Subject: Power supply for our next rack server

We need a hot-plug power supply: a slide-in module that turns mains into 12 V. Each server holds two, and either must carry the whole load while the other is changed with the server running. We will take 200,000 a year and aim at 45 euros each.

It must give 750 W at 12 V, plus 20 W of 12 V standby, from 100 to 240 V and no more than 10 A. We want 90% efficiency at full load and 10 ms of ride-through. IEC 62368-1 applies. A light must show green, or amber on a fault, even when the unit's own mains has gone.

The bay exists. It takes a body 86 mm wide, 40 mm high and 198 mm long, with 0.5 mm of play across and above. Seen from the front, its left wall has two windows, 3 mm high and 12 mm long, 16 mm apart about a height of 19 mm, starting 3.5 mm behind the panel's face. A key 9 mm wide hangs 3 mm from the roof, 16 mm from the left, and reaches forward to 193.5 mm behind the panel. Our socket takes a 1.6 mm board edge, 63 mm wide, 11 mm beyond the body, centred 44 mm from the left and 4.8 mm up, with 2 x 24 contacts at 2.54 mm. The case must also make electrical contact with the bare roof.

Air at up to 40 °C enters at the rear and must leave at the panel. Cords are ordinary C13, with plug bodies 21 mm thick, and must be secured against a tug.

One hand changes the unit, without tools: 20 N of thumb at most, and never with the cord plugged in. Latched, it must stand an 80 N pull. Keep it under 1 kg, with nothing but cord and plug more than 50 mm ahead of the panel.

The maker is a press shop with a board line. It cannot plate or paint metal parts, and closes cases by hand with six screws at most.

# The design

**What the brief fixes**

- 750 W at 12 V is 62.5 A. At 90% efficiency the loss may be 750/0.9 − 750 = 83 W. I plan for 74 W.
- Carrying 74 W off with a 15 K rise takes 74/(1130 × 15) = 0.0044 m³/s, or 4.4 l/s, of air at 40 °C.
- At 100 V the input is about (750 + 24 + 74)/100 = 8.5 A, so a 10 A C14 inlet serves.
- The bay's roof is 40.5 mm up, and its socket spans 63 mm of the rear's width.

**Sharing out 86 x 40 mm**

1. **The fan stands at the panel and blows out.** At the rear, the 63 mm board edge leaves only 12.5 and 10.5 mm beside it and about 32 mm above the board, too little for a 40 mm fan. A bought 40 x 40 x 28 mm fan moves 11.3 l/s in free air. It uses the whole height, so floor and cover are cut away around it.

2. **The inlet stands upright.** Its flange is then 24 mm wide. On its side it would take 31 mm, and with 8 mm for the latch, 8.5 mm for the handle and 40 mm for the fan that makes 87.5 mm. Upright, everything fits in 86 mm.

3. **One main board carries the power and ends in the output contacts.** A separate output connector would cost money and put another joint in a 62.5 A path. Two upright cards hold the controllers.

**Turning mains into 12 V**

4. **A boost stage charges a capacitor to 400 V, and a resonant half bridge feeds the transformer.** Output diodes dropping 0.5 V would lose 31 W, over a third of the allowance, so MOSFETs rectify. More MOSFETs keep a dead unit from loading the shared bus.

5. **The bulk capacitor is 470 µF, 450 V.** The half bridge runs down to 320 V. With the capacitor 20% low and starting from a ripple trough of 392 V, it gives ½ × 376 µF × (392² − 320²) = 9.6 J, or 11.6 ms at 830 W.

6. **A separate flyback makes 12 V, 2 A of standby.** The control card lives on the server's standby rail, so it can still show amber when its own mains is gone.

**Heat and 400 V inside an earthed box**

7. **Five power devices share an 88 mm extruded sink.** They give off 13.5 + 8 + 3 + 2 × 2.5 = 29.5 W. The sink is tied to the primary's return, so it is live. It stands 2.6 mm below the steel roof, with polycarbonate film between.

8. **The output stage cools through the floor.** A soft 3 mm silicone pad fills most of the 3.2 mm under the board, and the parts there sink into it. Elsewhere the solder ends are only 2 mm from the steel, so 0.25 mm film lies under the board and folds up both sides.

**A case closed with few screws**

9. **Two folded pieces of 0.8 mm galvanised steel.** Plain steel would need paint. Aluminium of equal stiffness would be 0.8 × ∛3 = 1.15 mm, taking 0.7 mm of height where 0.45 mm is free above the staking of the fan's lead. Steel of 1.0 mm would add roughly 80 g.

10. **Four tabs and five screws hold the cover.** The tabs lock the long left edge, so that wall needs only one screw. The M3 threads are cut in collars drawn from the sheet, 1.8 mm long in all.

11. **Two sprung arches earth the case to the roof.** They stand 41.0 mm high, so the roof presses them 0.5 mm. They are one strip of 0.3 mm stainless spring steel.

**Latch, handle and cord**

12. **The latch is one stainless strip, 12 x 1 mm, riveted inside the left wall.** A lever with pivot and coil spring would add pieces. Two catches stand 2.6 mm out through slots.
    - The thumb presses 72 mm from the root, and the catches lie 41 mm from it. One newton there moves them 41² × (3 × 72 − 41)/(6 × 200,000) = 0.245 mm. Sinking them 2.6 mm against 0.7 mm of preload takes about 15 N, with the widened root counted.
    - The panel's edge stops the strip after 4.2 mm, when the catches have sunk about 3 mm.

13. **The cord blocks the release.** The tab stands 1.2 mm from a 21 mm plug. Moving it that far sinks the catches about 0.5 mm, so they stay in the windows, 1.6 mm deep even with the bay's 0.5 mm of play on that side.

14. **The handle is clear polycarbonate and is also the light pipe.** A wire handle would need a separate lens. It stands 35.5 mm proud and takes one finger. A hook-and-loop strap on it ties the cord.

**How each piece is made**

- Base and cover: progressive dies, which 200,000 a year pays for. One thickness, 0.8 mm inner bends, reliefs at flanges.
- Latch: progressive die in soft 420 stainless, for the catches' tight bends, then hardened. The release tab is PC-ABS moulded over it, keyed through two holes.
- Earthing spring: progressive die in 301 spring strip, with easy bends.
- Handle: injection mould with a slide for the screw and lamp holes; it asks for draft and fluted sides.
- Heat sink: extruded, sawn, drilled, tapped and reamed; one constant section.
- Films and pad: steel-rule dies, with the lower film folded hot.
- Boards: etched, assembled and soldered; heavy copper for the output.
- Bought: fan, inlet, wound parts, semiconductors, standoffs, strap and screws.

**Order of assembly**

1. Clinch seven standoffs and the earth nut into the base.
2. Screw on the handle from behind and glue in the LED.
3. Fit the fan, then the earth lug.
4. Lay in the lower film and the pad.
5. Build the sink and cards, and solder them to the main board with the wound parts. Lower the board behind the front shelf to 15 mm above its seat, move it 6 mm forward, set it down and screw it.
6. Push the leads on the inlet outside the panel and snap it in. Plug in the fan and lamp leads and stake them.
7. Fit earthing spring, latch and roof film to the cover.
8. Lower the cover, slide it 2.5 mm sideways into its slots and drive five screws.
9. Test, then wind on the strap.

**Check against the brief**

- 750 W, and 20 W standby: designed for 750 W and 24 W; to be tested.
- Either unit alone, the other changed live: each is rated for the whole load and cut off from the bus by its own MOSFETs; to be tested.
- Input under 10 A: 8.5 A at 100 V by estimate; to be tested.
- Efficiency 90%: 750/824 = 91% by estimate; to be tested.
- Ride-through 10 ms: met by calculation, 11.6 ms.
- IEC 62368-1: to be tested.
- Light, also without own mains: a two-colour LED, green or amber, fed from the server's standby rail; to be tested.
- Bay, key and socket: met. The body is 86 x 40 mm and reaches 198 mm behind the panel's face, with a 10 x 5 mm notch for the key. The board edge is 63 mm wide, 11 mm beyond the body, centred 44 mm across and 4.8 mm up; the catches, 9.5 mm long and 16 mm apart, fit the 12 mm windows. Only catches and arches stand beyond the section, on purpose.
- Roof contact: met, with 0.5 mm of press; its resistance is to be tested.
- Air at 40 °C: the fan's flow against the unit's resistance is to be tested.
- One hand, no tools: no tools are needed, with the thumb on the tab and a finger in the handle. That one finger can draw the unit isn't shown; the socket's withdrawal force must be asked of the buyer.
- Thumb force 20 N: about 15 N calculated; to be tested.
- No removal with the cord in: met for the stated plug.
- Cord secured: by the strap; its hold against a tug is to be tested.
- 80 N pull: 40 N on each catch and each handle screw; to be tested, above all the thin panel between inlet and fan and the latch's flared collars.
- Under 1 kg: met by estimate, 890 g.
- 50 mm ahead: met, 42 mm over the strap.
- Six screws: met, five.
- No plating or painting of metal parts: met, with galvanised and stainless strip.
- 45 euros: not costed; parts, tooling and labour must be priced before release. Board-edge contacts, the light-pipe handle and the one-piece latch serve it.

Weak spots still open: the latch's rivet heads overlap the strip by only 0.25 mm a side and need a cycle test, and a wider flare if they loosen; the handle takes one finger, and needs a larger opening if that is too weak; and the live sink relies on its clearance and film staying in place, so the gap left with the cover pressed in must be worked out against IEC 62368-1.

design.py (build123d, millimetres) builds the pieces and their assembly, and ends with product, the parts list, where each made piece names the folder of its shop programs. Its other words: bodies: what moves as one, the first standing still; joins: how the copies of a body hold; joints: a tree, each at 0 in the pose drawn; flexible: thin and springy; stops: copies that meet at the end of a range; cables: drawn only; order: each copy with the way it comes from, and how far; show: about six seconds of the product at work; set: formed after fitting; part_of: the larger machine; in_place: wound, tied or threaded where it sits; limbs: a latch, tab or flap that bends as part of its piece; yearly: how many are made in a year; spec: the ratings, loads, sizes and flows of such a product; tools: tool points with their payload. Part 1 of 2:

FILE: design.py
"""750 W hot-plug server power supply. The front panel's face is x = 0, the latch wall y = 0."""
from math import cos, radians, sin, tan

from build123d import *


LENGTH, WIDTH, HEIGHT = 198, 86, 39
T, R = 0.8, 0.8  # sheet, inner bend radius
B = R + T  # room that a bend takes
LAP = 0.05  # play between lapped sheets
REAR, NOSE = -LENGTH, LAP + T  # rear face; face of the lips that lap the panel
MID = 19  # height of latch and inlet
LIP_H, RIM_H = 3.3, 8  # the floor's front lip; its rim inside the latch wall
HOOKS_X, HOOK_W, HOOK_REACH, HOOK_PLAY = [-33, -83, -133, -183], 7, 3.3, 0.3  # tabs of the latch wall, which lie in slots of the rim
WALL_Z, WALL_STEP_X = T + LAP + B, -10  # the latch wall's lower edge, and where it steps down to the front corner
FLOOR_REAR = REAR + T + LAP + B  # no lip here: air passes under the card edge
REAR_SCREW, REAR_EAR = (6.5, 11), (3, 10.5, 15.5)  # y and z; the floor's ear behind it
KEY_Y, KEY_W, KEY_DEPTH = 11, 10, 5
SEAM_Y = 9  # where the cover's front flange meets the shelf
SHELF_X, SHELF_ARM_X, SHELF_ARM_Y = -11, -27, 14  # the panel's top flange
SEAT_X, SEAT_Y = -22, 31  # where it carries the earthing spring
SKIRT_Z = 28.3  # lower edge of the flanges that take screws
CORNER_BEND = [(4.5, 17), (23, 35)]  # heights over which panel and far wall are one
SCREW_Z = 32
TOP_SCREW, NEAR_SCREW_X = (-6, 31), -22.5
FAR_SCREWS_X = [-45, -175]
M3, M3_FREE, COLLAR_H = 3, 3.4, 1
SINK_D, SINK_HOLE, SINK_ANGLE = 5.7, 3.7, 120  # countersinks
GAUGE_D, NEAR_GAUGE, FAR_GAUGE = 2.8, (-192, 20), (-6, 31)  # tooling holes
FAR_SLOT_X, FAR_SLOT_L = -41, 7
BLEED_D, BLEED_PITCH, BLEED_ROWS = 1.5, 6, [(-100, 19, 5), (-100, 10.5, 3)]  # x, z, count
VENT, VENT_PITCH, VENT_COUNT, VENT_AT, GRILLE_Z = 4.5, 5.5, (12, 5), (48, 22), 7  # rear grille

# Fan 40 x 28, holes 32 apart, and its guard
FAN, FAN_DEPTH, FAN_PITCH, FAN_HOLE, FAN_FLANGE = 40, 28, 32, 3.4, 4.5
FAN_BORE, FAN_HUB, FAN_BLADES, FAN_STRUT = 37.4, 21, 5, 4
FAN_Y, FAN_Z, FAN_PLAY = 62.5, FAN / 2, 0.5
FAN_NEAR, FAN_FAR, FAN_BACK = FAN_Y - FAN / 2 - FAN_PLAY, FAN_Y + FAN / 2 + FAN_PLAY, -T - FAN_DEPTH - FAN_PLAY
GUARD_CORNER, GUARD_SPOKE, GUARD_HOLE = 9.7, 1.6, 4.3

# Inlet to IEC 60320 C14, upright
INLET_Y, INLET_FLANGE, INLET_CUT, INLET_DEPTH = 20, (31, 24, 4), (27.5, 20), 15
C14_RECESS, C14_CORNER, C14_PIN, C14_EARTH_LEAD = (24.4, 16.4, 17), 4.5, (2, 4, 12.5), 3
C14_PINS, INLET_TAB = [(-7, -2), (7, -2), (0, 2)], (0.8, 4.8, 8)  # line, neutral, earth
RECEPTACLE, FLAG_REACH, FLAG_Z = (3.6, 6.6, 9.5), 7.5, -7  # push-on ends of the inlet's leads

STRIP_W, STRIP_T, STRIP_R, RIVETS_X = 12, 1, 1.5, [-68, -52]
STRIP_END, PAD_W, PAD_TAPER = -74, 20, 6  # the riveted end
RIVET_D, RIVET_HEAD, RIVET_HEAD_H = 4, 5.4, 0.25  # collars of the wall, flared over the strip
CATCH_X, CATCH_L, CATCH_H, CATCH_LAND, CATCH_PLAY = -4, 9.5, 2.6, 3.2, 0.5
NOSE_L, NOSE_TURN = 2.5, 50  # the ramp begins inside the wall, and runs round so much of the catch's bend
SLOT_W = 3  # passes the catch's bend
CRANK_X = 7.6
BLADE_L, BLADE_HOLE, BLADE_HOLES_X = 16, 3, [5, 11]  # inside the tab
LATCH_ROOT, LATCH_SWING, LATCH_PRELOAD = -48, 5, 1  # degrees of travel, and of preload against the wall
PANEL_EDGE = T + STRIP_T - LATCH_ROOT * tan(radians(LATCH_SWING))  # the latch's inner stop
TAB_X, TAB_L, TAB_W, TAB_T, TAB_R = 10.5, 22.5, 15.5, 4, 7
BLADE_Y = 6.3  # the tab stands 1.2 off a C13 plug 21 thick, which blocks its travel
DISH_X, DISH_L, DISH_W, DISH_DEPTH, RIBS, RIB_PITCH = 13.5, 13, 10, 0.5, 5, 1.6

# Earthing spring: its arches stand 1 above the fan, so that the bay's roof presses them
LEAF_T, LEAF_R, ARCH_R, ARCH_ANGLE, ARCH_FLANK, TOE = 0.3, 1.2, 9.5, 36, 1.2, 3
CROWN = (LEAF_R + LEAF_T + ARCH_R) * (1 - cos(radians(ARCH_ANGLE))) + ARCH_FLANK * sin(radians(ARCH_ANGLE))
FINGER_W, FINGERS_Y, WINDOW_X, WINDOW_L, WINDOW_W = 5.5, [18.5, 29.5], -38.5, 17, 7
LEAF_PRELOAD = 4  # degrees, toes against the cover
SHELF_Z = HEIGHT - T - LEAF_T

# Handle, lamp and strap
HANDLE_Y, HANDLE_Z, HANDLE_L, HANDLE_H, HANDLE_W = 36.75, 19, 35.5, 34, 8.5
BAR, HANDLE_R, DRAFT = 7, 6.5, 1
BOSS_Z, BOSS_L, BOSS_RAMP = 3.5, 12, 6.5  # the lamp's boss under the upper arm
FLUTE_X, FLUTE_RIM, FLUTE_DEPTH = 10, 1.8, 2.2  # sides cored to an even wall
HANDLE_SCREW_Z, PILOT, PILOT_DEPTH = (HANDLE_H - BAR) / 2, 2.4, 9.5
LAMP_Z, LAMP_HOLE, LAMP_DEPTH, LAMP_PITCH, LAMP_LEG = 7, 3.1, 9, 2.5, 4
STRAP_W, STRAP_D, STRAP_T, STRAP_X = 13, 15.5, 1.2, 33

# Boards, liners and all that stands on them
BOARD_T, BOARD_Z = 1.6, 4
BOARD_TOP = BOARD_Z + BOARD_T
BOARD_REAR, BOARD_FRONT, BOARD_NOSE, BOARD_NEAR, BOARD_FAR, BOARD_STEP = -194.5, -32, -22.5, 4.5, 84, 29
EDGE_Y, EDGE_W, EDGE_X, EDGE_PITCH, EDGE_WAYS = 44, 63, REAR - 11, 2.54, 24
BEVEL, BEVEL_ANGLE = 1.1, 20
MOUNTS = [(-36.5, 45.5), (-36.5, 78.5), (-64.5, 32), (-97, 78.5), (-149, 31), (-190, 9.5), (-190, 78.5)]  # all off the handle screws' line
MOUNT_HOLE, TAB_HOLE, STANDOFF_D = 3.5, 3.2, 5.4
EARTH_POST, NUT_D, NUT_TOP, M4, EARTH_SCREW_L, WASHERS_H = (-22, 35.5), 7.9, T + 2, 4, 5, 1.7  # low enough for a driver to pass over it
LUG_D, LUG_T, LUG_REACH, LUG_H = 8, 0.8, 6.5, 8
FILM, FILM_R, LINER_NEAR, LINER_H, LINER_HOLE, ROOF_FRONT = 0.25, 0.5, 3.5, 27, 6.2, -29.5
TAPE, TAPE_X, TAPES_Y = (130, 12, LEAF_T), -122, [15, 72]  # as thick as the earthing spring, under whose fingers the roof liner runs
GAP_PAD, GAP_PAD_T = [(-193, 31), (-164.5, 31), (-164.5, 81), (-185, 81), (-185, 73), (-193, 73)], 3  # under the 62.5 A parts
HEAT_X, HEAT_L, HEAT_Y, HEAT_H, HEAT_LIFT = -88, 88, 46, 30, 4  # the sink stands clear of the board, on its pins
SPINE, FIN_T, FIN_L, FINS, EAVE_L = 4, 1.5, 11, 4, 6
FOOT_Y, FOOT_HOLE, FOOT_KNURL, FOOT_SHOULDER, FEET_X, PROBE_X, PROBE_D = 10, 3, 3.06, 4, [-40, 0, 40], 6, 2.8
DEVICE_Z, BRIDGE_X, SWITCHES_X = 15.5, -66, [-90, -102, -114, -126]
TO220, TO220_TAB, TO220_HOLE_DOWN, GBU, GBU_HOLE_DOWN = (10.2, 4.7, 15.9), 2.6, 3.3, (22, 3.5, 18.6), 3.8
BULK_D, BULK_L, BULK_Z = 30, 45, 15.5
BED, BED_X, CHOKE_BED = (20, 16, 4), 6, (26, 18, 4)  # silicone under the bulk capacitor and round the boost choke's foot
HARNESS_Y, HARNESS_Z, DAB, DABS_X = 33, 35.2, (6, 7, 4.5), [-16, 16]  # fan and lamp leads, staked to the capacitor's shoulder
CARD_X, CARD_Y, PRIMARY_CARD_X, PRIMARY_CARD_Y, CARD_L, CARD_H = -176, 31.6, -108, 5.2, 38, 28
HEADER_WAYS, HEADER_PITCH, HEADER_REACH, HEADER_Z = {"header": 18, "primary header": 14}, 2, 4.1, 3.5
FAN_PLUG, LAMP_PLUG = (-5, 24), (9, 24)  # on the control card
LINE_PAD, NEUTRAL_PAD, WIRE_HOLE = (-27.5, 15), (-27, 25), 2.15
LEAD_OUT, LEAD_PLAY = 1.2, 0.3
HEADER_PINS = {kind: [((k - (ways - 1) / 2) * HEADER_PITCH, 0) for k in range(ways)] for kind, ways in HEADER_WAYS.items()}
LEADS = {  # diameter, and places in the order of the pin numbers
    "filter choke": (1.1, [(4, -7.5), (-4, -7.5), (4, 7.5), (-4, 7.5)]),
    "boost choke": (1, [(9, 5), (-9, -5)]),
    "bulk capacitor": (1.2, [(-25.5, 5), (-25.5, -5)]),
    "bridge": (1.1, [(x, -1.8) for x in (-7.62, -2.54, 2.54, 7.62)]),
    "switch": (0.9, [(-2.54, -2.8), (0, -6.5), (2.54, -2.8)]),
    "diode": (0.9, [(-2.54, -2.8), (2.54, -2.8)]),
    "sink pin": (2, [(0, 0)]),
    "thermistor": (0.5, [(-1, 0), (1, 0)]),
    "transformer": (2, [(12, -8), (12, 10)] + [(-12, y + k) for y in (-12, 0, 12) for k in (-3, 0, 3)]),
    "standby transformer": (0.7, [(7.5, y) for y in (7.5, 2.5, -2.5, -7.5)] + [(-7.5, -5), (-7.5, 5)]),
    "header": (0.5, HEADER_PINS["header"]),
    "primary header": (0.5, HEADER_PINS["primary header"][:-4] + HEADER_PINS["primary header"][-2:]),  # two pins pulled for creepage
}
SITES = {
    "filter choke": [(-52, 17.5), (-77, 17.5)],
    "boost choke": [(-76.5, 72)],
    "bulk capacitor": [(-107.5, 24.5)],
    "bridge": [(BRIDGE_X, HEAT_Y)],
    "switch": [(SWITCHES_X[k], HEAT_Y) for k in (0, 2, 3)],
    "diode": [(SWITCHES_X[1], HEAT_Y)],
    "sink pin": [(HEAT_X + x, HEAT_Y + FOOT_Y) for x in FEET_X],
    "thermistor": [(HEAT_X + PROBE_X, HEAT_Y + FOOT_Y)],
    "transformer": [(-150, 58)],
    "standby transformer": [(-148.5, 16)],
    "header": [(CARD_X, CARD_Y - HEADER_REACH)],
    "primary header": [(PRIMARY_CARD_X, PRIMARY_CARD_Y + HEADER_REACH)],
}
TURN = {"primary header": 180}

UP = (Align.CENTER, Align.CENTER, Align.MIN)
DOWN = (Align.CENTER, Align.CENTER, Align.MAX)


def wall(y):
    """Sketch plane in x and z; its normal is -y."""
    return Plane.XZ.offset(-y)


def box(x0, y0, x1, y1):
    return [(x0, y0), (x1, y0), (x1, y1), (x0, y1)]


def outline(points, mode=Mode.ADD):
    """A polygon in the open sketch, whichever way round its points run."""
    turn = sum(a[0] * b[1] - b[0] * a[1] for a, b in zip(points, points[1:] + points[:1]))
    return Polygon(*(points if turn > 0 else points[::-1]), align=None, mode=mode)


def bend(start, end, outside, r=R, t=T):
    """A right-angle bend about the line from start to end."""
    axis, reach = Vector(end) - Vector(start), r + t
    with BuildPart() as corner:
        with BuildSketch(Plane(start, outside, axis)):
            Circle(reach)
            Circle(r, mode=Mode.SUBTRACT)
            outline([(0, 0), (2 * reach, -2 * reach), (2 * reach, 2 * reach)], Mode.INTERSECT)
        extrude(amount=axis.length)
    return corner.part


def collars(places, d, h):
    """Extruded holes that rise from the sheet's face at each place."""
    with Locations(*places):
        Cylinder((d + T) / 2, h, align=UP)
        Cylinder(d / 2, 2 * h, mode=Mode.SUBTRACT)


def countersinks(places):
    with Locations(*places):
        CounterSinkHole(SINK_HOLE / 2, SINK_D / 2, T, SINK_ANGLE)


def facing(point, way):
    return Plane(point, z_dir=way).location


TOP_SEAT = facing((*TOP_SCREW, HEIGHT), (0, 0, 1))
NEAR_SEAT = facing((NEAR_SCREW_X, 0, SCREW_Z), (0, -1, 0))
REAR_SEAT = facing((REAR, *REAR_SCREW), (-1, 0, 0))
FAR_SEATS = [facing((x, WIDTH, SCREW_Z), (0, 1, 0)) for x in FAR_SCREWS_X]
RIVET_SEATS = [facing((x, T, MID), (0, 1, 0)) for x in RIVETS_X]


def make_base():
    rim, far, shelf = T + LAP, WIDTH - B, SHELF_Z - B
    lip_end = INLET_Y + INLET_FLANGE[1] / 2
    ear = (SHELF_ARM_X, 2 * NEAR_SCREW_X - SHELF_ARM_X)
    slot, top = HOOK_W + 2 * HOOK_PLAY, HEIGHT - B
    rim_ends = sorted([FLOOR_REAR + 1, -2 * B, *[x + side * slot / 2 for x in HOOKS_X for side in (-1, 1)]])
    with BuildPart() as base:
        with BuildSketch():  # floor: it backs the panel behind the handle, and is cut away under the fan
            outline([(FLOOR_REAR, rim + B), (NOSE - B, rim + B), (NOSE - B, lip_end), (-T - LAP, lip_end), (-T - LAP, FAN_NEAR),
                     (FAN_BACK, FAN_NEAR), (FAN_BACK, far), (FLOOR_REAR, far)])
            with Locations(*MOUNTS, EARTH_POST):
                Circle(STANDOFF_D / 2, mode=Mode.SUBTRACT)
        extrude(amount=T)
        with BuildSketch(wall(rim + T)):  # rim
            outline(box(rim_ends[0], B, rim_ends[-1], RIM_H))
            with Locations(*[(x, 0) for x in HOOKS_X]):
                Rectangle(slot, 2 * (WALL_Z - 0.2), mode=Mode.SUBTRACT)
        with BuildSketch(Plane.YZ.offset(FLOOR_REAR - B)):  # ear for the rear screw
            outline(box(REAR_EAR[0], B, *REAR_EAR[1:]))
        with BuildSketch(Plane.YZ.offset(LAP)):  # mitred front lip, which takes the handle's pull
            outline([(rim + B + 1, B), (lip_end, B), (lip_end, LIP_H), (rim + 1 + LIP_H, LIP_H)])
        with BuildSketch(wall(WIDTH)):  # far wall
            outline([(REAR, B), (FAN_BACK + 1, B), (FAN_BACK + 1, 0), (-B, 0), (-B, top), (FAN_BACK, top), (FAN_BACK, HEIGHT), (REAR, HEIGHT)])
            with Locations(FAR_GAUGE):
                Circle(GAUGE_D / 2, mode=Mode.SUBTRACT)
            for x, z, count in BLEED_ROWS:
                with Locations((x, z)), GridLocations(BLEED_PITCH, 0, count, 1):
                    Circle(BLEED_D / 2, mode=Mode.SUBTRACT)
        with BuildSketch(Plane.XY.offset(HEIGHT - T)):  # its flange beside the fan
            outline(box(FAN_BACK + T, FAN_FAR, -B, far))
        with BuildSketch(Plane.YZ.offset(-T)) as panel:
            outline([(PANEL_EDGE, B + 0.2), (lip_end + 0.5, B + 0.2), (lip_end + 0.5, 0), (far, 0), (far, FAN),
                     (FAN_Y - FAN / 2, FAN), (FAN_Y - FAN / 2, shelf), (PANEL_EDGE, shelf)])
            fillet(panel.vertices().group_by(Axis.Y)[-1].sort_by(Axis.X)[0], 2.5)
            with Locations((INLET_Y, MID)):
                RectangleRounded(INLET_CUT[1], INLET_CUT[0], 1, mode=Mode.SUBTRACT)
            with Locations(*[(HANDLE_Y, HANDLE_Z + z) for z in (-HANDLE_SCREW_Z, LAMP_Z, HANDLE_SCREW_Z)]):
                Circle(LAMP_HOLE / 2, mode=Mode.SUBTRACT)
            with Locations((FAN_Y, FAN_Z)):
                add(guard_openings(), mode=Mode.SUBTRACT)
                with GridLocations(FAN_PITCH, FAN_PITCH, 2, 2):
                    Circle(GUARD_HOLE / 2, mode=Mode.SUBTRACT)
        with BuildSketch(Plane.XY.offset(SHELF_Z - T)):  # shelf under the cover
            outline([(-B, SEAM_Y), (-B, FAN_NEAR - 1), (SHELF_X, FAN_NEAR - 1), (SHELF_X, SEAT_Y), (SEAT_X, SEAT_Y),
                     (SEAT_X, SHELF_ARM_Y), (ear[0], SHELF_ARM_Y), (ear[0], rim + B), (ear[1], rim + B), (ear[1], SEAM_Y)])
        with BuildSketch(wall(rim + T)):  # ear for the side screw
            outline(box(ear[0], SKIRT_Z, ear[1], shelf))
        extrude(amount=T)
        for x0, x1 in zip(rim_ends[::2], rim_ends[1::2]):
            add(bend((x0, rim + B, B), (x1, rim + B, B), (0, -1, -1)))
        add(bend((FLOOR_REAR, REAR_EAR[0], B), (FLOOR_REAR, REAR_EAR[1], B), (-1, 0, -1)))
        add(bend((FAN_BACK + T, far, top), (-B, far, top), (0, 1, 1)))
        add(bend((NOSE - B, rim + B + 1, B), (NOSE - B, lip_end, B), (1, 0, -1)))
        for x0, x1 in ((FLOOR_REAR, FAR_SLOT_X - FAR_SLOT_L / 2), (FAR_SLOT_X + FAR_SLOT_L / 2, FAN_BACK)):
            add(bend((x0, far, B), (x1, far, B), (0, 1, -1)))
        for z0, z1 in CORNER_BEND:
            add(bend((-B, far, z0), (-B, far, z1), (1, 1, 0)))
        add(bend((-B, SEAM_Y, shelf), (-B, FAN_NEAR - 1, shelf), (1, 0, 1)))
        add(bend((ear[0], rim + B, shelf), (ear[1], rim + B, shelf), (0, -1, 1)))
        collars([facing((*TOP_SCREW, SHELF_Z - T), (0, 0, -1)), facing((NEAR_SCREW_X, rim + T, SCREW_Z), (0, 1, 0)),
                 facing((FLOOR_REAR - R, *REAR_SCREW), (1, 0, 0))], M3, COLLAR_H)
        countersinks(FAR_SEATS)
    return base.part


def guard_openings():
    with BuildSketch() as guard:
        Rectangle(FAN_BORE, FAN_BORE)
        chamfer(guard.vertices(), GUARD_CORNER)
        Circle(FAN_HUB / 2, mode=Mode.SUBTRACT)
        for angle in (-45, 45):
            Rectangle(2 * FAN, GUARD_SPOKE, angle, mode=Mode.SUBTRACT)
        fillet(guard.vertices(), 0.6)
    return guard.sketch

def make_cover(flared=True):
    top, skirt, front = HEIGHT - B, WIDTH - T - LAP, NOSE - B
    flange = INLET_Y - INLET_FLANGE[1] / 2 - 0.2
    over_inlet = MID + INLET_FLANGE[0] / 2 + 0.2
    gate = (MID - STRIP_W / 2 - 0.5, MID + STRIP_W / 2 + 0.5)
    key_far = KEY_Y + KEY_W
    with BuildPart() as cover:
        with BuildSketch(Plane.XY.offset(HEIGHT - T)):  # top, notched for the key and the fan
            outline([(REAR + B, B), (front, B), (front, FAN_NEAR), (FAN_BACK, FAN_NEAR), (FAN_BACK, skirt - B),
                     (REAR + B, skirt - B), (REAR + B, key_far), (REAR + KEY_DEPTH, key_far),
                     (REAR + KEY_DEPTH, KEY_Y), (REAR, KEY_Y), (REAR, 2 * B), (REAR + B, 2 * B)])
            with Locations(*[(WINDOW_X, y) for y in FINGERS_Y]):
                RectangleRounded(WINDOW_L, WINDOW_W, 0.5, mode=Mode.SUBTRACT)
        with BuildSketch(wall(T)):  # latch wall
            outline([(REAR + B, WALL_Z), (WALL_STEP_X - 2, WALL_Z), (WALL_STEP_X, 0.3), (front, 0.3), (front, top), (REAR + B, top)])
            outline(box(front, gate[0] + T, NOSE - 0.5, gate[1] - T))
            with Locations(NEAR_GAUGE):
                Circle(GAUGE_D / 2, mode=Mode.SUBTRACT)
            with Locations((CATCH_X - CATCH_L / 2, MID)), GridLocations(0, STRIP_W + SLOT_W - 0.2, 1, 2):
                RectangleRounded(CATCH_L + 2 * CATCH_PLAY, SLOT_W, 0.4, mode=Mode.SUBTRACT)
        with BuildSketch(Plane.XY.offset(WALL_Z - B)):  # its tabs
            for x in HOOKS_X:
                outline(box(x - HOOK_W / 2, B, x + HOOK_W / 2, HOOK_REACH))
        with BuildSketch(Plane.YZ.offset(LAP)):  # front flanges, under and over the latch
            outline([(B, B), (B + LIP_H - 1.4, LIP_H + 0.2), (flange, LIP_H + 0.2), (flange, gate[0]), (B, gate[0])])
            outline([(B, gate[1]), (flange, gate[1]), (flange, over_inlet), (SEAM_Y - 0.2, over_inlet), (SEAM_Y - 0.2, HEIGHT - T),
                     (2 * B, HEIGHT - T), (2 * B, top), (B, top)])
        with BuildSketch(Plane.YZ.offset(REAR)):  # rear flange and grille
            outline(box(B, WALL_Z, KEY_Y, top))
            outline([(KEY_Y + 0.3, GRILLE_Z), (skirt - 0.3, GRILLE_Z), (skirt - 0.3, top - 1), (skirt - B, top - 1), (skirt - B, top),
                     (key_far, top), (key_far, top - 1), (KEY_Y + 0.3, top - 1)])
            with Locations(VENT_AT), GridLocations(VENT_PITCH, VENT_PITCH, *VENT_COUNT):
                RectangleRounded(VENT, VENT, 0.5, mode=Mode.SUBTRACT)
        with BuildSketch(wall(skirt)):  # skirt inside the far wall
            outline(box(REAR + B, SKIRT_Z, FAN_BACK, top))
        extrude(amount=T)
        add(bend((REAR + B, B, top), (front, B, top), (0, -1, 1)))
        add(bend((REAR + B, skirt - B, top), (FAN_BACK, skirt - B, top), (0, 1, 1)))
        add(bend((REAR + B, key_far, top), (REAR + B, skirt - B, top), (-1, 0, 1)))
        add(bend((REAR + B, B, WALL_Z), (REAR + B, B, top), (-1, -1, 0)))
        for x in HOOKS_X:
            add(bend((x - HOOK_W / 2, B, WALL_Z), (x + HOOK_W / 2, B, WALL_Z), (0, -1, -1)))
        for z0, z1 in ((B, gate[0]), (gate[1], top)):
            add(bend((front, B, z0), (front, B, z1), (1, -1, 0)))
        collars([facing((x, skirt - T, SCREW_Z), (0, -1, 0)) for x in FAR_SCREWS_X], M3, COLLAR_H)
        countersinks([TOP_SEAT, NEAR_SEAT, REAR_SEAT])
        collars(RIVET_SEATS, RIVET_D, STRIP_T if flared else RIVET_COLLAR)
        if flared:
            with Locations(*RIVET_SEATS), Locations((0, 0, STRIP_T)):
                Cylinder(RIVET_HEAD / 2, RIVET_HEAD_H, align=UP)
                Cylinder(RIVET_D / 2, RIVET_HEAD_H, align=UP, mode=Mode.SUBTRACT)
    return cover.part


RIVET_COLLAR = STRIP_T + RIVET_HEAD_H * (RIVET_HEAD ** 2 - RIVET_D ** 2) / ((RIVET_D + T) ** 2 - RIVET_D ** 2)


def make_latch():
    half, back, root = STRIP_W / 2, T + STRIP_T, T - STRIP_R
    knee, elbow, blade = CRANK_X - STRIP_R, CRANK_X + STRIP_T + STRIP_R, BLADE_Y + STRIP_T / 2
    nose = CATCH_X - CATCH_L
    with BuildPart() as latch:
        with BuildSketch(wall(back)) as strip:  # widened where the rivets weaken it
            outline([(STRIP_END, 0), (STRIP_END, PAD_W / 2), (LATCH_ROOT, PAD_W / 2), (LATCH_ROOT + PAD_TAPER, half), (knee, half), (knee, 0)])
            mirror(about=Plane.XZ)
            fillet(strip.vertices().filter_by_position(Axis.X, STRIP_END, LATCH_ROOT + PAD_TAPER), 3)
            with Locations(*[(x, 0) for x in RIVETS_X]):
                Circle((RIVET_D + T) / 2 + 0.05, mode=Mode.SUBTRACT)
        with BuildSketch(Plane.YZ.offset(CRANK_X)):
            outline(box(back + STRIP_R, -half, blade - STRIP_T - STRIP_R, half))
        with BuildSketch(wall(blade)) as tongue:  # the tab's plastic runs through its holes
            outline(box(elbow, -half, TAB_X + BLADE_L, half))
            fillet(tongue.vertices().group_by(Axis.X)[-1], 3)
            with Locations(*[(TAB_X + x, 0) for x in BLADE_HOLES_X]):
                Circle(BLADE_HOLE / 2, mode=Mode.SUBTRACT)
        with BuildSketch(Plane.XY.offset(half + STRIP_R), Plane.XY.offset(-half - STRIP_R - STRIP_T)):  # catches, square in front
            outline([(nose + NOSE_L, root), (CATCH_X - CATCH_LAND, -CATCH_H), (CATCH_X - 0.5, -CATCH_H), (CATCH_X, 0.5 - CATCH_H), (CATCH_X, root)])
        extrude(amount=STRIP_T)
        for side in (-1, 1):
            add(bend((nose, root, side * half), (CATCH_X, root, side * half), (0, 1, side), STRIP_R, STRIP_T))
            heel = (nose + NOSE_L, root, side * half)
            beyond = bend(heel, (CATCH_X, root, side * half), (0, -1, side), STRIP_R / 2, 2 * STRIP_T).faces().sort_by(Axis.X)[0]
            add(Solid.extrude_linear_with_rotation(beyond, heel, (-NOSE_L - 0.01, 0, 0), side * NOSE_TURN), mode=Mode.SUBTRACT)
        for x, y, outside in ((knee, back + STRIP_R, (1, -1, 0)), (elbow, blade - STRIP_T - STRIP_R, (-1, 1, 0))):
            add(bend((x, y, -half), (x, y, half), outside, STRIP_R, STRIP_T))
    return latch.part


def make_release_tab():
    with BuildPart() as tab:
        with BuildSketch(Plane.XZ) as face:
            outline(box(0, -TAB_W / 2, TAB_L, TAB_W / 2))
            fillet(face.vertices().group_by(Axis.X)[-1], TAB_R)
        extrude(amount=TAB_T / 2, both=True, taper=DRAFT)
        rims = tab.edges().group_by(Axis.Y)
        fillet([e for e in rims[0] + rims[-1] if e.center().X > 1], 1)
        with BuildSketch(wall(-TAB_T / 2)):  # thumb dish with ribs
            with Locations((DISH_X, 0)):
                SlotOverall(DISH_L, DISH_W)
        extrude(amount=-DISH_DEPTH, taper=45, mode=Mode.SUBTRACT)
        with BuildSketch(wall(DISH_DEPTH - TAB_T / 2)):
            for k in range(RIBS):
                x = (k - (RIBS - 1) / 2) * RIB_PITCH
                with Locations((DISH_X + x, 0)):
                    SlotOverall(DISH_W - 2.5 - abs(x) / 2, 0.8, 90)
        extrude(amount=DISH_DEPTH - 0.1, taper=10)
        with Locations((-TAB_X, -BLADE_Y, 0)):  # moulded over the spring
            add(make_latch(), mode=Mode.SUBTRACT)
    return tab.part


def make_earthing_spring():
    s, c = sin(radians(ARCH_ANGLE)), cos(radians(ARCH_ANGLE))
    span = (ARCH_R + LEAF_T + LEAF_R) * s + ARCH_FLANK * c
    near, far = FINGERS_Y[0] - FINGER_W / 2, FINGERS_Y[1] + FINGER_W / 2
    with BuildPart() as spring:
        with BuildSketch(*[Plane((WINDOW_X, y, 0), (1, 0, 0), (0, -1, 0)) for y in FINGERS_Y]):
            with BuildLine():
                sides = []
                for lift in (0, LEAF_T):
                    arch = CenterArc((0, CROWN - ARCH_R), ARCH_R + lift, 90, -ARCH_ANGLE)
                    flank = PolarLine(arch @ 1, ARCH_FLANK, -ARCH_ANGLE)
                    heel = JernArc(flank @ 1, flank % 1, LEAF_R + LEAF_T - lift, ARCH_ANGLE)
                    sides.append((arch @ 0, PolarLine(heel @ 1, TOE, 0) @ 1))
                for ends in zip(*sides):
                    Line(*ends)
            make_face()
            mirror(about=Plane.YZ)
        extrude(amount=FINGER_W / 2, both=True)
        with BuildSketch() as root:  # spot-welded to the cover, and clamped by the top screw
            outline([(WINDOW_X + span + TOE, near), (-2.5, near), (-2.5, TOP_SCREW[1] + 4), (SHELF_X, TOP_SCREW[1] + 4),
                     (SHELF_X, far), (WINDOW_X + span + TOE, far)])
            fillet(root.vertices().group_by(Axis.X)[-1], 1)
            with Locations(TOP_SCREW):
                Circle(M3_FREE / 2, mode=Mode.SUBTRACT)
        extrude(amount=LEAF_T)
    return spring.part


def make_handle():
    outer, inner = HANDLE_H / 2, HANDLE_H / 2 - BAR
    with BuildSketch() as loop:
        outline([(-2, -outer), (HANDLE_L, -outer), (HANDLE_L, outer), (-2, outer), (-2, BOSS_Z), (BOSS_L, BOSS_Z), (BOSS_L + BOSS_RAMP, inner),
                 (HANDLE_L - BAR, inner), (HANDLE_L - BAR, -inner), (-2, -inner)])
        fillet(loop.vertices().group_by(Axis.X)[-1], HANDLE_R)
        fillet(loop.vertices().filter_by_position(Axis.X, 1, HANDLE_L - BAR), 2)
    with BuildSketch() as flute:
        add(loop.sketch)
        offset(amount=-FLUTE_RIM)
        outline(box(-2, -outer, FLUTE_X, outer), Mode.SUBTRACT)
        fillet(flute.vertices().group_by(Axis.X)[0], 0.8)
    with BuildPart() as handle:
        with BuildSketch(Plane.XZ):
            add(loop.sketch)
        extrude(amount=HANDLE_W / 2, taper=DRAFT)
        fillet(handle.edges().group_by(Axis.Y)[0], 1.2)
        with BuildSketch(wall(-HANDLE_W / 2)):
            add(flute.sketch)
        extrude(amount=-FLUTE_DEPTH, taper=5, mode=Mode.SUBTRACT)
        fillet(handle.edges(Select.LAST).group_by(Axis.Y)[-1], 0.5)
        mirror(about=Plane.XZ)
        split(bisect_by=Plane.YZ)
        with Locations(*[facing((0, 0, z), (-1, 0, 0)) for z in (-HANDLE_SCREW_Z, HANDLE_SCREW_Z)]):
            Hole(PILOT / 2, PILOT_DEPTH)
        with Locations(facing((0, 0, LAMP_Z), (-1, 0, 0))):
            Hole(LAMP_HOLE / 2, LAMP_DEPTH)
    return handle.part


def make_strap():
    with BuildPart() as strap:
        with BuildSketch():
            Circle(STRAP_D / 2 + STRAP_T)
            outline([(0, 0), (-STRAP_D, STRAP_D / 2), (-STRAP_D, STRAP_D), (0, STRAP_D)], Mode.SUBTRACT)  # end of the last turn
        extrude(amount=STRAP_W / 2 - 1.5, both=True)
        with BuildSketch(Plane.XZ) as turns:
            outline(box(0, -STRAP_W / 2, STRAP_D / 2, STRAP_W / 2))
            fillet(turns.vertices().group_by(Axis.X)[-1], 1.2)
        revolve()
        with BuildSketch(), Locations((HANDLE_L - BAR / 2 - STRAP_X, 0)):
            RectangleRounded(BAR, HANDLE_W, 1)
        extrude(amount=STRAP_W, both=True, mode=Mode.SUBTRACT)
    return strap.part


def make_gap_pad():
    with BuildPart() as pad:
        with BuildSketch() as face:
            outline(GAP_PAD)
            fillet(face.vertices(), 1.5)
        extrude(amount=GAP_PAD_T)
    return pad.part


def make_liner():
    near, far, reach = LINER_NEAR, WIDTH - T - 0.1, FILM + FILM_R
    pad_x, pad_y = GAP_PAD[1][0] + 0.5, GAP_PAD[1][1] - 0.5  # the corner that it leaves to the gap pad
    with BuildPart() as liner:
        with BuildSketch():
            outline([(BOARD_REAR, near + reach), (BOARD_NOSE + 1, near + reach), (BOARD_NOSE + 1, BOARD_STEP), (BOARD_FRONT + 1, BOARD_STEP),
                     (BOARD_FRONT + 1, far - reach), (pad_x, far - reach), (pad_x, pad_y), (BOARD_REAR, pad_y)])
            with Locations(*MOUNTS):
                Circle(LINER_HOLE / 2, mode=Mode.SUBTRACT)
        for x, y in ((BOARD_REAR, near + FILM), (pad_x, far)):
            with BuildSketch(wall(y)):
                outline(box(x, reach, BOARD_FRONT, LINER_H))
        extrude(amount=FILM)
        for x, y, side in ((BOARD_REAR, near + reach, -1), (pad_x, far - reach, 1)):
            add(bend((x, y, reach), (BOARD_FRONT, y, reach), (0, side, -1), FILM_R, FILM))
    return liner.part


def make_roof_liner():
    with BuildPart() as liner:
        with BuildSketch() as film:
            outline(box(REAR + KEY_DEPTH + 1, LINER_NEAR, ROOF_FRONT, BOARD_FAR - 1))
            fillet(film.vertices(), 2)
        extrude(amount=-FILM)
    return liner.part


BOARD_OUTLINE = [
    (BOARD_REAR, BOARD_NEAR), (BOARD_NOSE, BOARD_NEAR), (BOARD_NOSE, BOARD_STEP), (BOARD_FRONT, BOARD_STEP), (BOARD_FRONT, BOARD_FAR),
    (BOARD_REAR, BOARD_FAR), (BOARD_REAR, EDGE_Y + EDGE_W / 2), (EDGE_X, EDGE_Y + EDGE_W / 2), (EDGE_X, EDGE_Y - EDGE_W / 2),
    (BOARD_REAR, EDGE_Y - EDGE_W / 2)]


def board_face(points):
    with BuildSketch() as face:
        outline(points)
        fillet(face.vertices(), 1)
    return face.sketch


def make_main_board():
    drop = BEVEL * tan(radians(BEVEL_ANGLE))
    with BuildPart() as board:
        with BuildSketch():
            add(board_face(BOARD_OUTLINE))
            with Locations(*MOUNTS):
                Circle(MOUNT_HOLE / 2, mode=Mode.SUBTRACT)
            with Locations(LINE_PAD, NEUTRAL_PAD):
                Circle(WIRE_HOLE / 2, mode=Mode.SUBTRACT)
            for kind, (d, pins) in LEADS.items():
                with Locations(*[Location(at, TURN.get(kind, 0)) for at in SITES[kind]]), Locations(*pins):
                    Circle((d + LEAD_PLAY) / 2, mode=Mode.SUBTRACT)
        extrude(amount=BOARD_T)
        with BuildSketch(Plane.XZ):  # lead-in of the card edge
            outline([(EDGE_X, 0), (EDGE_X + BEVEL, 0), (EDGE_X, drop)])
            outline([(EDGE_X, BOARD_T), (EDGE_X + BEVEL, BOARD_T), (EDGE_X, BOARD_T - drop)])
        extrude(amount=-WIDTH, mode=Mode.SUBTRACT)
    return board.part


CARD_OUTLINE = box(-CARD_L / 2, 0, CARD_L / 2, CARD_H)


def make_card(header):
    d, pins = LEADS[header]
    with BuildPart() as card:
        with BuildSketch():
            add(board_face(CARD_OUTLINE))
            with Locations((0, HEADER_Z)), Locations(*pins):
                Circle((d + LEAD_PLAY) / 2, mode=Mode.SUBTRACT)
        extrude(amount=BOARD_T)
    return card.part


def make_control_card():
    return make_card("header")


def make_primary_card():
    return make_card("primary header")


FIN_PITCH = (HEAT_H - HEAT_LIFT - SPINE) / FINS
DEVICE_SEATS = [(x - HEAT_X, 0, DEVICE_Z) for x in (BRIDGE_X, *SWITCHES_X)]
FOOT_SEATS = [(x, FOOT_Y, HEAT_LIFT) for x in (*FEET_X, PROBE_X)]


def heat_sink_section():
    """In y and z: a spine for the devices, a foot, fins behind and two eaves in front."""
    with BuildSketch() as section:
        outline(box(0, HEAT_LIFT, SPINE, HEAT_H))
        outline(box(0, HEAT_LIFT, SPINE + FIN_L, HEAT_LIFT + SPINE))
        for k in range(FINS):
            z = HEAT_H - k * FIN_PITCH
            outline(box(-EAVE_L if k < 2 else 0, z - FIN_T, SPINE + FIN_L, z))
        fillet(section.vertices(), 0.5)
    return section.sketch


def make_heat_sink():
    with BuildPart() as sink:
        with BuildSketch(Plane.YZ):
            add(heat_sink_section())
        extrude(amount=HEAT_L / 2, both=True)
        with Locations(*[facing(at, (0, -1, 0)) for at in DEVICE_SEATS]):
            Hole(M3 / 2, SPINE)
        with Locations(*[facing(at, (0, 0, -1)) for at in FOOT_SEATS]):
            Hole(FOOT_HOLE / 2, SPINE)
    return sink.part


# Bought pieces

def leads(kind, top):
    d, pins = LEADS[kind]
    with Locations(*[(x, y, top) for x, y in pins]):
        Cylinder(d / 2, top + BOARD_T + LEAD_OUT, align=DOWN)


def make_power_device(kind, size, hole_down, tab):
    width, thick, high = size
    top = DEVICE_Z + hole_down
    with BuildPart() as device:
        with BuildSketch(Plane.YZ):
            outline(box(-tab, top - high, 0, top))
            outline(box(-thick, top - high, 0, DEVICE_Z - hole_down))
        extrude(amount=width / 2, both=True)
        with Locations(facing((0, 0, DEVICE_Z), (0, 1, 0))):
            Hole(TAB_HOLE / 2, thick)
        leads(kind, top - high + 1)
        if kind == "switch":  # the drain's lead is cranked forward
            with Locations((0, -5, top - high + 1)):
                Box(1, 4, 0.6)
    return device.part


def make_ring_choke(kind, d, thick, foot, turn):
    with BuildPart() as choke:
        with BuildSketch(Plane((0, 0, d / 2 + 1), z_dir=turn)):
            Circle(d / 2)
            Circle(d / 6, mode=Mode.SUBTRACT)
        extrude(amount=thick / 2, both=True)
        fillet(choke.edges().filter_by(GeomType.CIRCLE), d / 8)
        Box(*foot, 1.5, align=UP)
        leads(kind, 1)
    return choke.part


def make_transformer(kind, size, core, coil):
    long, wide, high = size
    with BuildPart() as transformer:
        Box(long, wide, 3, align=UP)
        Box(core, wide, high, align=UP)
        with Locations((0, 0, high / 2 + 1)):
            Cylinder(long / 2, coil)
        leads(kind, 1)
    return transformer.part


def make_bulk_capacitor():
    d, pins = LEADS["bulk capacitor"]
    with BuildPart() as capacitor:
        with Locations((0, 0, BULK_Z)):
            Cylinder(BULK_D / 2, BULK_L, rotation=(0, 90, 0))
            fillet(capacitor.edges().filter_by(GeomType.CIRCLE), 1.5)
            with Locations(*[(x + 1.5, y) for x, y in pins]):
                Box(5, 2 * d, d)
        leads("bulk capacitor", BULK_Z)
    return capacitor.part


def make_staking(held, size, at=(0, 0)):
    with BuildPart() as bed:
        with Locations(at):
            Box(*size, align=UP)
        add(held, mode=Mode.SUBTRACT)
    return bed.part


def make_sink_pin():
    with BuildPart() as pin:
        Cylinder(FOOT_SHOULDER / 2, HEAT_LIFT, align=UP)
        Cylinder(FOOT_KNURL / 2, HEAT_LIFT + SPINE - 0.2, align=UP)
        leads("sink pin", 1)
    return pin.part


def make_thermistor():
    with BuildPart() as probe:
        with Locations((0, 0, HEAT_LIFT - 1.5)):
            Cylinder(PROBE_D / 2, SPINE + 1.5, align=UP)
        fillet(probe.edges().sort_by(Axis.Z)[-1], 1)
        leads("thermistor", HEAT_LIFT)
    return probe.part


def make_header(kind):
    d, pins = LEADS[kind]
    with BuildPart() as header:
        Box(HEADER_WAYS[kind] * HEADER_PITCH, HEADER_PITCH, HEADER_PITCH, align=UP)
        leads(kind, HEADER_Z + d)
        with Locations(*[facing((*at, HEADER_Z), (0, 1, 0)) for at in pins]):
            Cylinder(d / 2 - 0.01, HEADER_REACH + LEAD_OUT, align=UP)
    return header.part


def make_fan_frame():
    with BuildPart() as frame:
        with BuildSketch(Plane.XY, Plane.XY.offset(FAN_DEPTH - FAN_FLANGE)):
            RectangleRounded(FAN, FAN, 3)
        extrude(amount=FAN_FLANGE)
        with BuildSketch():  # duct and corner posts
            Circle(FAN / 2 - 0.3)
            with GridLocations(FAN_PITCH, FAN_PITCH, 2, 2):
                RectangleRounded(7.4, 7.4, 2.7)
            for angle in (-45, 45):
                Rectangle(FAN + 2, 3, angle)
        extrude(amount=FAN_DEPTH)
        Hole(FAN_BORE / 2)
        with BuildSketch():  # motor's base and struts
            Circle(FAN_HUB / 2)
            for angle in (-20, 40, 100):
                Rectangle(FAN_BORE + 1, 1, angle)
        extrude(amount=FAN_STRUT)
        with GridLocations(FAN_PITCH, FAN_PITCH, 2, 2):
            Hole(FAN_HOLE / 2)
    return frame.part

def make_fan_rotor():
    low, high, tip = FAN_STRUT + 0.4, FAN_DEPTH - 0.5, FAN_BORE / 2 - 0.6
    with BuildPart() as blade:
        for r, lean in ((FAN_HUB / 2 - 3, 60), (tip + 1, 42)):
            with BuildSketch(Plane((r, 0, (low + high) / 2), (0, cos(radians(lean)), sin(radians(lean))), (1, 0, 0))):
                Rectangle(14 / sin(radians(lean)), 1)
        loft()
        Cylinder(tip, high, align=UP, mode=Mode.INTERSECT)
    with BuildPart() as rotor:
        with Locations((0, 0, low)):
            Cylinder(FAN_HUB / 2, high - low, align=UP)
        with PolarLocations(0, FAN_BLADES):
            add(blade.part)
    return rotor.part


def make_inlet():
    long, wide, deep = C14_RECESS
    cut = INLET_CUT[0] / 2
    with BuildPart() as inlet:
        with BuildSketch():
            RectangleRounded(*INLET_FLANGE[:2], 1)
        extrude(amount=INLET_FLANGE[2])
        with BuildSketch():
            RectangleRounded(INLET_CUT[0] - 0.2, INLET_CUT[1] - 0.2, 1.2)
        extrude(amount=-INLET_DEPTH)
        with BuildSketch(Plane.XY.offset(INLET_FLANGE[2])) as recess:
            Rectangle(long, wide)
            chamfer(recess.vertices().group_by(Axis.Y)[-1], C14_CORNER)
            fillet(recess.vertices(), 1.5)
        extrude(amount=-deep, mode=Mode.SUBTRACT)
        with BuildSketch(Plane.XZ):  # snaps behind the panel
            for side in (-1, 1):
                outline([(side * (cut - 0.5), -T - 0.05), (side * (cut + 0.6), -T - 0.05), (side * (cut - 0.5), -7)])
        extrude(amount=4, both=True)
        with Locations(*C14_PINS):
            Box(*C14_PIN[:2], 2 * INLET_DEPTH, mode=Mode.SUBTRACT)
    return inlet.part


def make_inlet_pin(lead=0):
    with BuildPart() as pin:
        Box(*C14_PIN[:2], INLET_DEPTH + INLET_FLANGE[2] - C14_RECESS[2] + C14_PIN[2] + lead, align=UP)
        chamfer(pin.edges().group_by(Axis.Z)[-1], 0.5)
        Box(*INLET_TAB, align=DOWN)
    return pin.part


def cross_recess(top, span, depth):
    with BuildPart() as recess:
        with Locations((0, 0, top)):
            Cone(span / 6, span / 2, depth, align=DOWN)
        with BuildSketch():
            for angle in (0, 90):
                Rectangle(span, span / 4.5, angle)
        extrude(amount=5, both=True, mode=Mode.INTERSECT)
    return recess.part


def make_pan_screw(d, length, head, high):
    with BuildPart() as screw:
        Cylinder(head / 2, high, align=UP)
        fillet(screw.edges().sort_by(Axis.Z)[-1], high * 0.6)
        Cylinder(d / 2, length, align=DOWN)
        chamfer(screw.edges().sort_by(Axis.Z)[0], 0.35)
        add(cross_recess(high, head * 0.6, high * 0.7), mode=Mode.SUBTRACT)
    return screw.part


CASE_SCREW_L = 4


def make_case_screw():
    with BuildPart() as screw:
        Cone(M3 / 2, SINK_D / 2, (SINK_D - M3) / 2 / tan(radians(SINK_ANGLE / 2)), align=DOWN)
        Cylinder(SINK_D / 2 - 0.2, 2 * T, mode=Mode.INTERSECT)
        Cylinder(M3 / 2, CASE_SCREW_L, align=DOWN)
        add(cross_recess(0, 2.8, 1.3), mode=Mode.SUBTRACT)
    return screw.part


def make_standoff():
    with BuildPart() as standoff:
        Cylinder(STANDOFF_D / 2, BOARD_Z, align=UP)
        Hole(M3 / 2)
    return standoff.part


def make_earth_nut():
    with BuildPart() as nut:
        Cylinder(STANDOFF_D / 2, T, align=UP)
        with Locations((0, 0, T)):
            Cylinder(NUT_D / 2, NUT_TOP - T, align=UP)
        Hole(M4 / 2)
    return nut.part


def make_earth_screw():
    with BuildPart() as screw:
        with Locations((0, 0, WASHERS_H)):
            add(make_pan_screw(M4, EARTH_SCREW_L, 7, 2.6))
        Cylinder(LUG_D / 2, WASHERS_H / 2, align=UP)
        Cylinder(3.4, WASHERS_H, align=UP)
    return screw.part


def make_earth_lug():
    with BuildPart() as lug:
        with BuildSketch():
            Circle(LUG_D / 2)
            outline(box(0, -1.5, LUG_REACH, 1.5))
            Circle(M4 / 2 + 0.15, mode=Mode.SUBTRACT)
        extrude(amount=LUG_T)
        with Locations((LUG_REACH, 0)):
            Cylinder(1.7, LUG_H, align=UP)
    return lug.part


def make_receptacle():
    with BuildPart() as flag:
        Box(*RECEPTACLE, align=DOWN)
        with Locations(facing((0, 0, FLAG_Z), (0, 1, 0))):
            Cylinder(1.7, FLAG_REACH, align=UP)
        Box(INLET_TAB[0] - 0.05, *INLET_TAB[1:], align=DOWN, mode=Mode.SUBTRACT)  # its rolled edges pinch the tab
    return flag.part


def make_lamp():
    with BuildPart() as lamp:
        Cylinder(1.5, 5.2, align=UP)
        fillet(lamp.edges().sort_by(Axis.Z)[-1], 1.4)
        Cylinder(1.9, 1, align=UP)
        with GridLocations(LAMP_PITCH, 0, 2, 1):
            Box(0.5, 0.5, LAMP_LEG, align=DOWN)
    return lamp.part


def on_board(kind, k=0):
    return Location((*SITES[kind][k], BOARD_TOP), TURN.get(kind, 0))


INLET_AT = Plane((0, INLET_Y, MID), (0, 0, -1), (1, 0, 0)).location
FLAGS_AT = [INLET_AT * Location((*at, -INLET_DEPTH), turn) for at, turn in zip(C14_PINS, (180, 0, 0))]
FAN_AT = Plane((-T, FAN_Y, FAN_Z), (0, 1, 0), (-1, 0, 0)).location
LAMP_AT = Plane((-T - 1, HANDLE_Y, HANDLE_Z + LAMP_Z), (0, 1, 0), (1, 0, 0)).location
UPRIGHT = Location((0, HEADER_REACH, 0), (90, 0, 0))  # a card on its header
CARD_AT = on_board("header") * UPRIGHT

if __name__ == "__main__":
    case_screw, short_screw, device_screw = make_case_screw(), make_pan_screw(M3, 5, 5.6, 2.4), make_pan_screw(M3, 8, 5.6, 2.4)
    fan_screw, handle_screw = make_pan_screw(4, 10, 6.6, 2.5), make_pan_screw(2.9, 9.5, 5.5, 2.4)
    standoff, line_pin, sink_pin, receptacle = make_standoff(), make_inlet_pin(), make_sink_pin(), make_receptacle()
    boost_choke, bulk = make_ring_choke("boost choke", 30, 19, (22, 14), (0, 1, 0)), make_bulk_capacitor()
    dab = make_staking(bulk, DAB, (0, HARNESS_Y - 1 - SITES["bulk capacitor"][0][1], HARNESS_Z + 2 - DAB[2] - BOARD_TOP))
    filter_choke = make_ring_choke("filter choke", 22, 12, (11, 18), (1, 0, 0))
    switch, tape = make_power_device("switch", TO220, TO220_HOLE_DOWN, TO220_TAB), Box(*TAPE, align=UP)
    assembly = Compound(children=[
        Location() * make_base(),  # Base-1
        Location() * make_cover(),  # Cover-1
        Location((0, 0, MID)) * make_latch(),  # Latch spring-1
        Location((TAB_X, BLADE_Y, MID)) * make_release_tab(),  # Release tab-1
        Location((0, 0, SHELF_Z)) * make_earthing_spring(),  # Earthing spring-1
        Location((0, HANDLE_Y, HANDLE_Z)) * make_handle(),  # Handle-1
        Location((STRAP_X, HANDLE_Y, MID)) * make_strap(),  # Cord strap-1
        Location((0, 0, T)) * make_liner(),  # Liner-1
        Location((0, 0, SHELF_Z)) * make_roof_liner(),  # Roof liner-1
        *[Location((TAPE_X, y, SHELF_Z)) * tape for y in TAPES_Y],  # Liner tape
        Location((0, 0, T)) * make_gap_pad(),  # Gap pad-1
        Location((0, 0, BOARD_Z)) * make_main_board(),  # Main board-1
        CARD_AT * make_control_card(),  # Control card-1
        on_board("header") * make_header("header"),  # Card header-1
        on_board("primary header") * UPRIGHT * make_primary_card(),  # Primary card-1
        on_board("primary header") * make_header("primary header"),  # Primary header-1
        Location((HEAT_X, HEAT_Y, BOARD_TOP)) * make_heat_sink(),  # Heat sink-1
        *[on_board("sink pin", k) * sink_pin for k in range(len(FEET_X))],  # Sink pin
        on_board("thermistor") * make_thermistor(),  # Sink thermistor-1
        on_board("bridge") * make_power_device("bridge", GBU, GBU_HOLE_DOWN, GBU[1]),  # Bridge rectifier-1
        on_board("switch") * switch,  # Boost switch-1
        on_board("diode") * make_power_device("diode", TO220, TO220_HOLE_DOWN, TO220_TAB),  # Boost diode-1
        *[on_board("switch", k) * switch for k in (1, 2)],  # Half-bridge switch
        *[on_board("filter choke", k) * filter_choke for k in (0, 1)],  # Filter choke
        on_board("boost choke") * boost_choke,  # Boost choke-1
        on_board("boost choke") * make_staking(boost_choke, CHOKE_BED),  # Choke staking-1
        on_board("bulk capacitor") * bulk,  # Bulk capacitor-1
        on_board("bulk capacitor") * make_staking(bulk, BED, (BED_X, 0)),  # Staking-1
        *[on_board("bulk capacitor") * Location((x, 0)) * dab for x in DABS_X],  # Lead staking
        on_board("transformer") * make_transformer("transformer", (30, 35, 26), 20, 14),  # Transformer-1
        on_board("standby transformer") * make_transformer("standby transformer", (20, 20, 17), 6, 10),  # Standby transformer-1
        FAN_AT * make_fan_frame(),  # Fan frame-1
        FAN_AT * make_fan_rotor(),  # Fan rotor-1
        INLET_AT * make_inlet(),  # Inlet-1
        *[INLET_AT * Location((x, y, -INLET_DEPTH)) * line_pin for x, y in C14_PINS[:2]],  # Inlet pin
        INLET_AT * Location((*C14_PINS[2], -INLET_DEPTH)) * make_inlet_pin(C14_EARTH_LEAD),  # Inlet earth pin-1
        *[at * receptacle for at in FLAGS_AT],  # Receptacle
        LAMP_AT * make_lamp(),  # Status LED-1
        *[Location(at) * standoff for at in MOUNTS],  # Standoff
        Location(EARTH_POST) * make_earth_nut(),  # Earth nut-1
        Location((*EARTH_POST, NUT_TOP)) * make_earth_lug(),  # Earth lug-1
        Location((*EARTH_POST, NUT_TOP + LUG_T)) * make_earth_screw(),  # Earth screw-1
        *[Location((*at, BOARD_TOP)) * short_screw for at in MOUNTS],  # Board screw
        facing((BRIDGE_X, HEAT_Y - GBU[1], BOARD_TOP + DEVICE_Z), (0, -1, 0)) * device_screw,  # Device screw-1
        *[facing((x, HEAT_Y - TO220_TAB, BOARD_TOP + DEVICE_Z), (0, -1, 0)) * device_screw for x in SWITCHES_X],  # Device screw
        *[FAN_AT * at * Location((0, 0, -T), (180, 0, 0)) * fan_screw for at in GridLocations(FAN_PITCH, FAN_PITCH, 2, 2)],  # Fan screw
        *[facing((-T, HANDLE_Y, HANDLE_Z + z), (-1, 0, 0)) * handle_screw for z in (-HANDLE_SCREW_Z, HANDLE_SCREW_Z)],  # Handle screw
        *[seat * case_screw for seat in (TOP_SEAT, NEAR_SEAT, *FAR_SEATS, REAR_SEAT)],  # Case screw
    ])


def copies(name, count):
    return [f"{name}-{k + 1}" for k in range(count)]


def put(names, way, travel):
    return {"put": names, "from": way, "travel": travel}


def wire(d, colour, *points):
    """A lead through (place, heading) pairs."""
    return {"d": d, "finish": f"{colour} plastic", "through": [["case", at, way] for at, way in points]}


def flag_end(k):
    return list((FLAGS_AT[k] * Location((0, FLAG_REACH, FLAG_Z))).position)


def card_plug(at):
    return list((CARD_AT * Location((*at, BOARD_T))).position)


ABOVE, BELOW, FRONT, BACK, NEAR, FAR = [0, 0, 1], [0, 0, -1], [1, 0, 0], [-1, 0, 0], [0, -1, 0], [0, 1, 0]
FAN_UNIT = "fan 40 x 40 x 28, 12 V 9 W, 24 CFM 450 Pa, four-wire, two ball bearings"
INLET_UNIT = "IEC 60320 C14 inlet, 10 A 250 V, snap-in, 0.8 mm panel"
WOUND = ["Boost choke-1", "Bulk capacitor-1", "Transformer-1", "Standby transformer-1", *copies("Filter choke", 2)]
DEVICES = ["Bridge rectifier-1", "Boost switch-1", "Boost diode-1", *copies("Half-bridge switch", 2)]
CLINCHED = [*copies("Standoff", len(MOUNTS)), "Earth nut-1"]
SINK_PINS, RECEPTACLES, DABS = copies("Sink pin", len(FEET_X)), copies("Receptacle", 3), copies("Lead staking", len(DABS_X))
RTV = {"bought": "RTV silicone staking compound, V0", "material": "silicone", "finish": "white plastic"}
INLET_PINS, TAPES = [*copies("Inlet pin", 2), "Inlet earth pin-1"], copies("Liner tape", len(TAPES_Y))

product = {
    "name": "750 W hot-plug server power supply",
    "yearly": 200000,
    "part_of": "rack server",
    "pieces": {
        "Base": {"folder": "base", "material": "galvanised steel DX51D", "finish": "zinc steel"},
        "Cover": {"folder": "cover", "material": "galvanised steel DX51D", "finish": "zinc steel", "set": True},
        # formed soft, for the catches' tight bends, then hardened to spring temper
        "Latch spring": {"folder": "latch_spring", "material": "stainless steel 420", "finish": "stainless steel"},
        "Release tab": {"folder": "release_tab", "material": "PC-ABS V0", "finish": "#d9531e plastic"},
        "Earthing spring": {"folder": "earthing_spring", "material": "stainless spring steel 301", "finish": "stainless steel", "flexible": True},
        "Handle": {"folder": "handle", "material": "PC V0", "finish": "clear"},
        "Liner": {"folder": "liner", "material": "PC V0", "finish": "black plastic", "flexible": True},
        "Roof liner": {"folder": "roof_liner", "material": "PC V0", "finish": "black plastic", "flexible": True},
        "Liner tape": {"bought": "double-sided acrylic tape 12 x 0.3, flame-retardant", "material": "acrylic", "finish": "white plastic", "grams": 0.4},
        # a very soft, self-adhesive V0 grade of 3 W/mK, into which rectifiers, ORing switches and shunts sink
        "Gap pad": {"folder": "gap_pad", "material": "silicone", "finish": "#d9a0a0 plastic"},
        # carries the 12.5 A fuse in the line, varistor, filter capacitors, inrush limiter, rectifiers and output capacitors
        "Main board": {"folder": "main_board", "material": "FR4", "finish": "green plastic"},
        "Control card": {"folder": "control_card", "material": "FR4", "finish": "green plastic"},
        "Primary card": {"folder": "primary_card", "material": "FR4", "finish": "green plastic"},
        # tied to the primary's return by its pins; the five devices and the thermistor are set in thermal grease
        "Heat sink": {"folder": "heat_sink", "material": "aluminium 6063-T6", "finish": "aluminium"},
        "Sink pin": {"bought": "shouldered solder pin for heat sinks, knurled shank 3, tail 2", "material": "brass", "finish": "tin", "grams": 0.7},
        "Sink thermistor": {"bought": "NTC thermistor 470k, B 4750, epoxy head 2.8", "material": "epoxy", "finish": "black plastic", "grams": 0.1},
        "Cord strap": {"bought": "hook-and-loop cable tie 13 x 150", "material": "fabric", "finish": "black fabric", "grams": 2},
        "Card header": {"bought": "pin header 1 x 18, 2 mm, right-angle", "material": "brass", "finish": "black plastic", "grams": 1},
        "Primary header": {"bought": "pin header 1 x 14, 2 mm, right-angle, two pins pulled", "material": "brass", "finish": "black plastic", "grams": 1},
        "Bridge rectifier": {"bought": "bridge rectifier GBU, 600 V 15 A, loss 13.5 W", "material": "epoxy", "finish": "black plastic", "grams": 4},
        "Boost switch": {"bought": "MOSFET 600 V 60 mOhm, insulated TO-220F, loss 8 W", "material": "epoxy", "finish": "black plastic", "grams": 2},
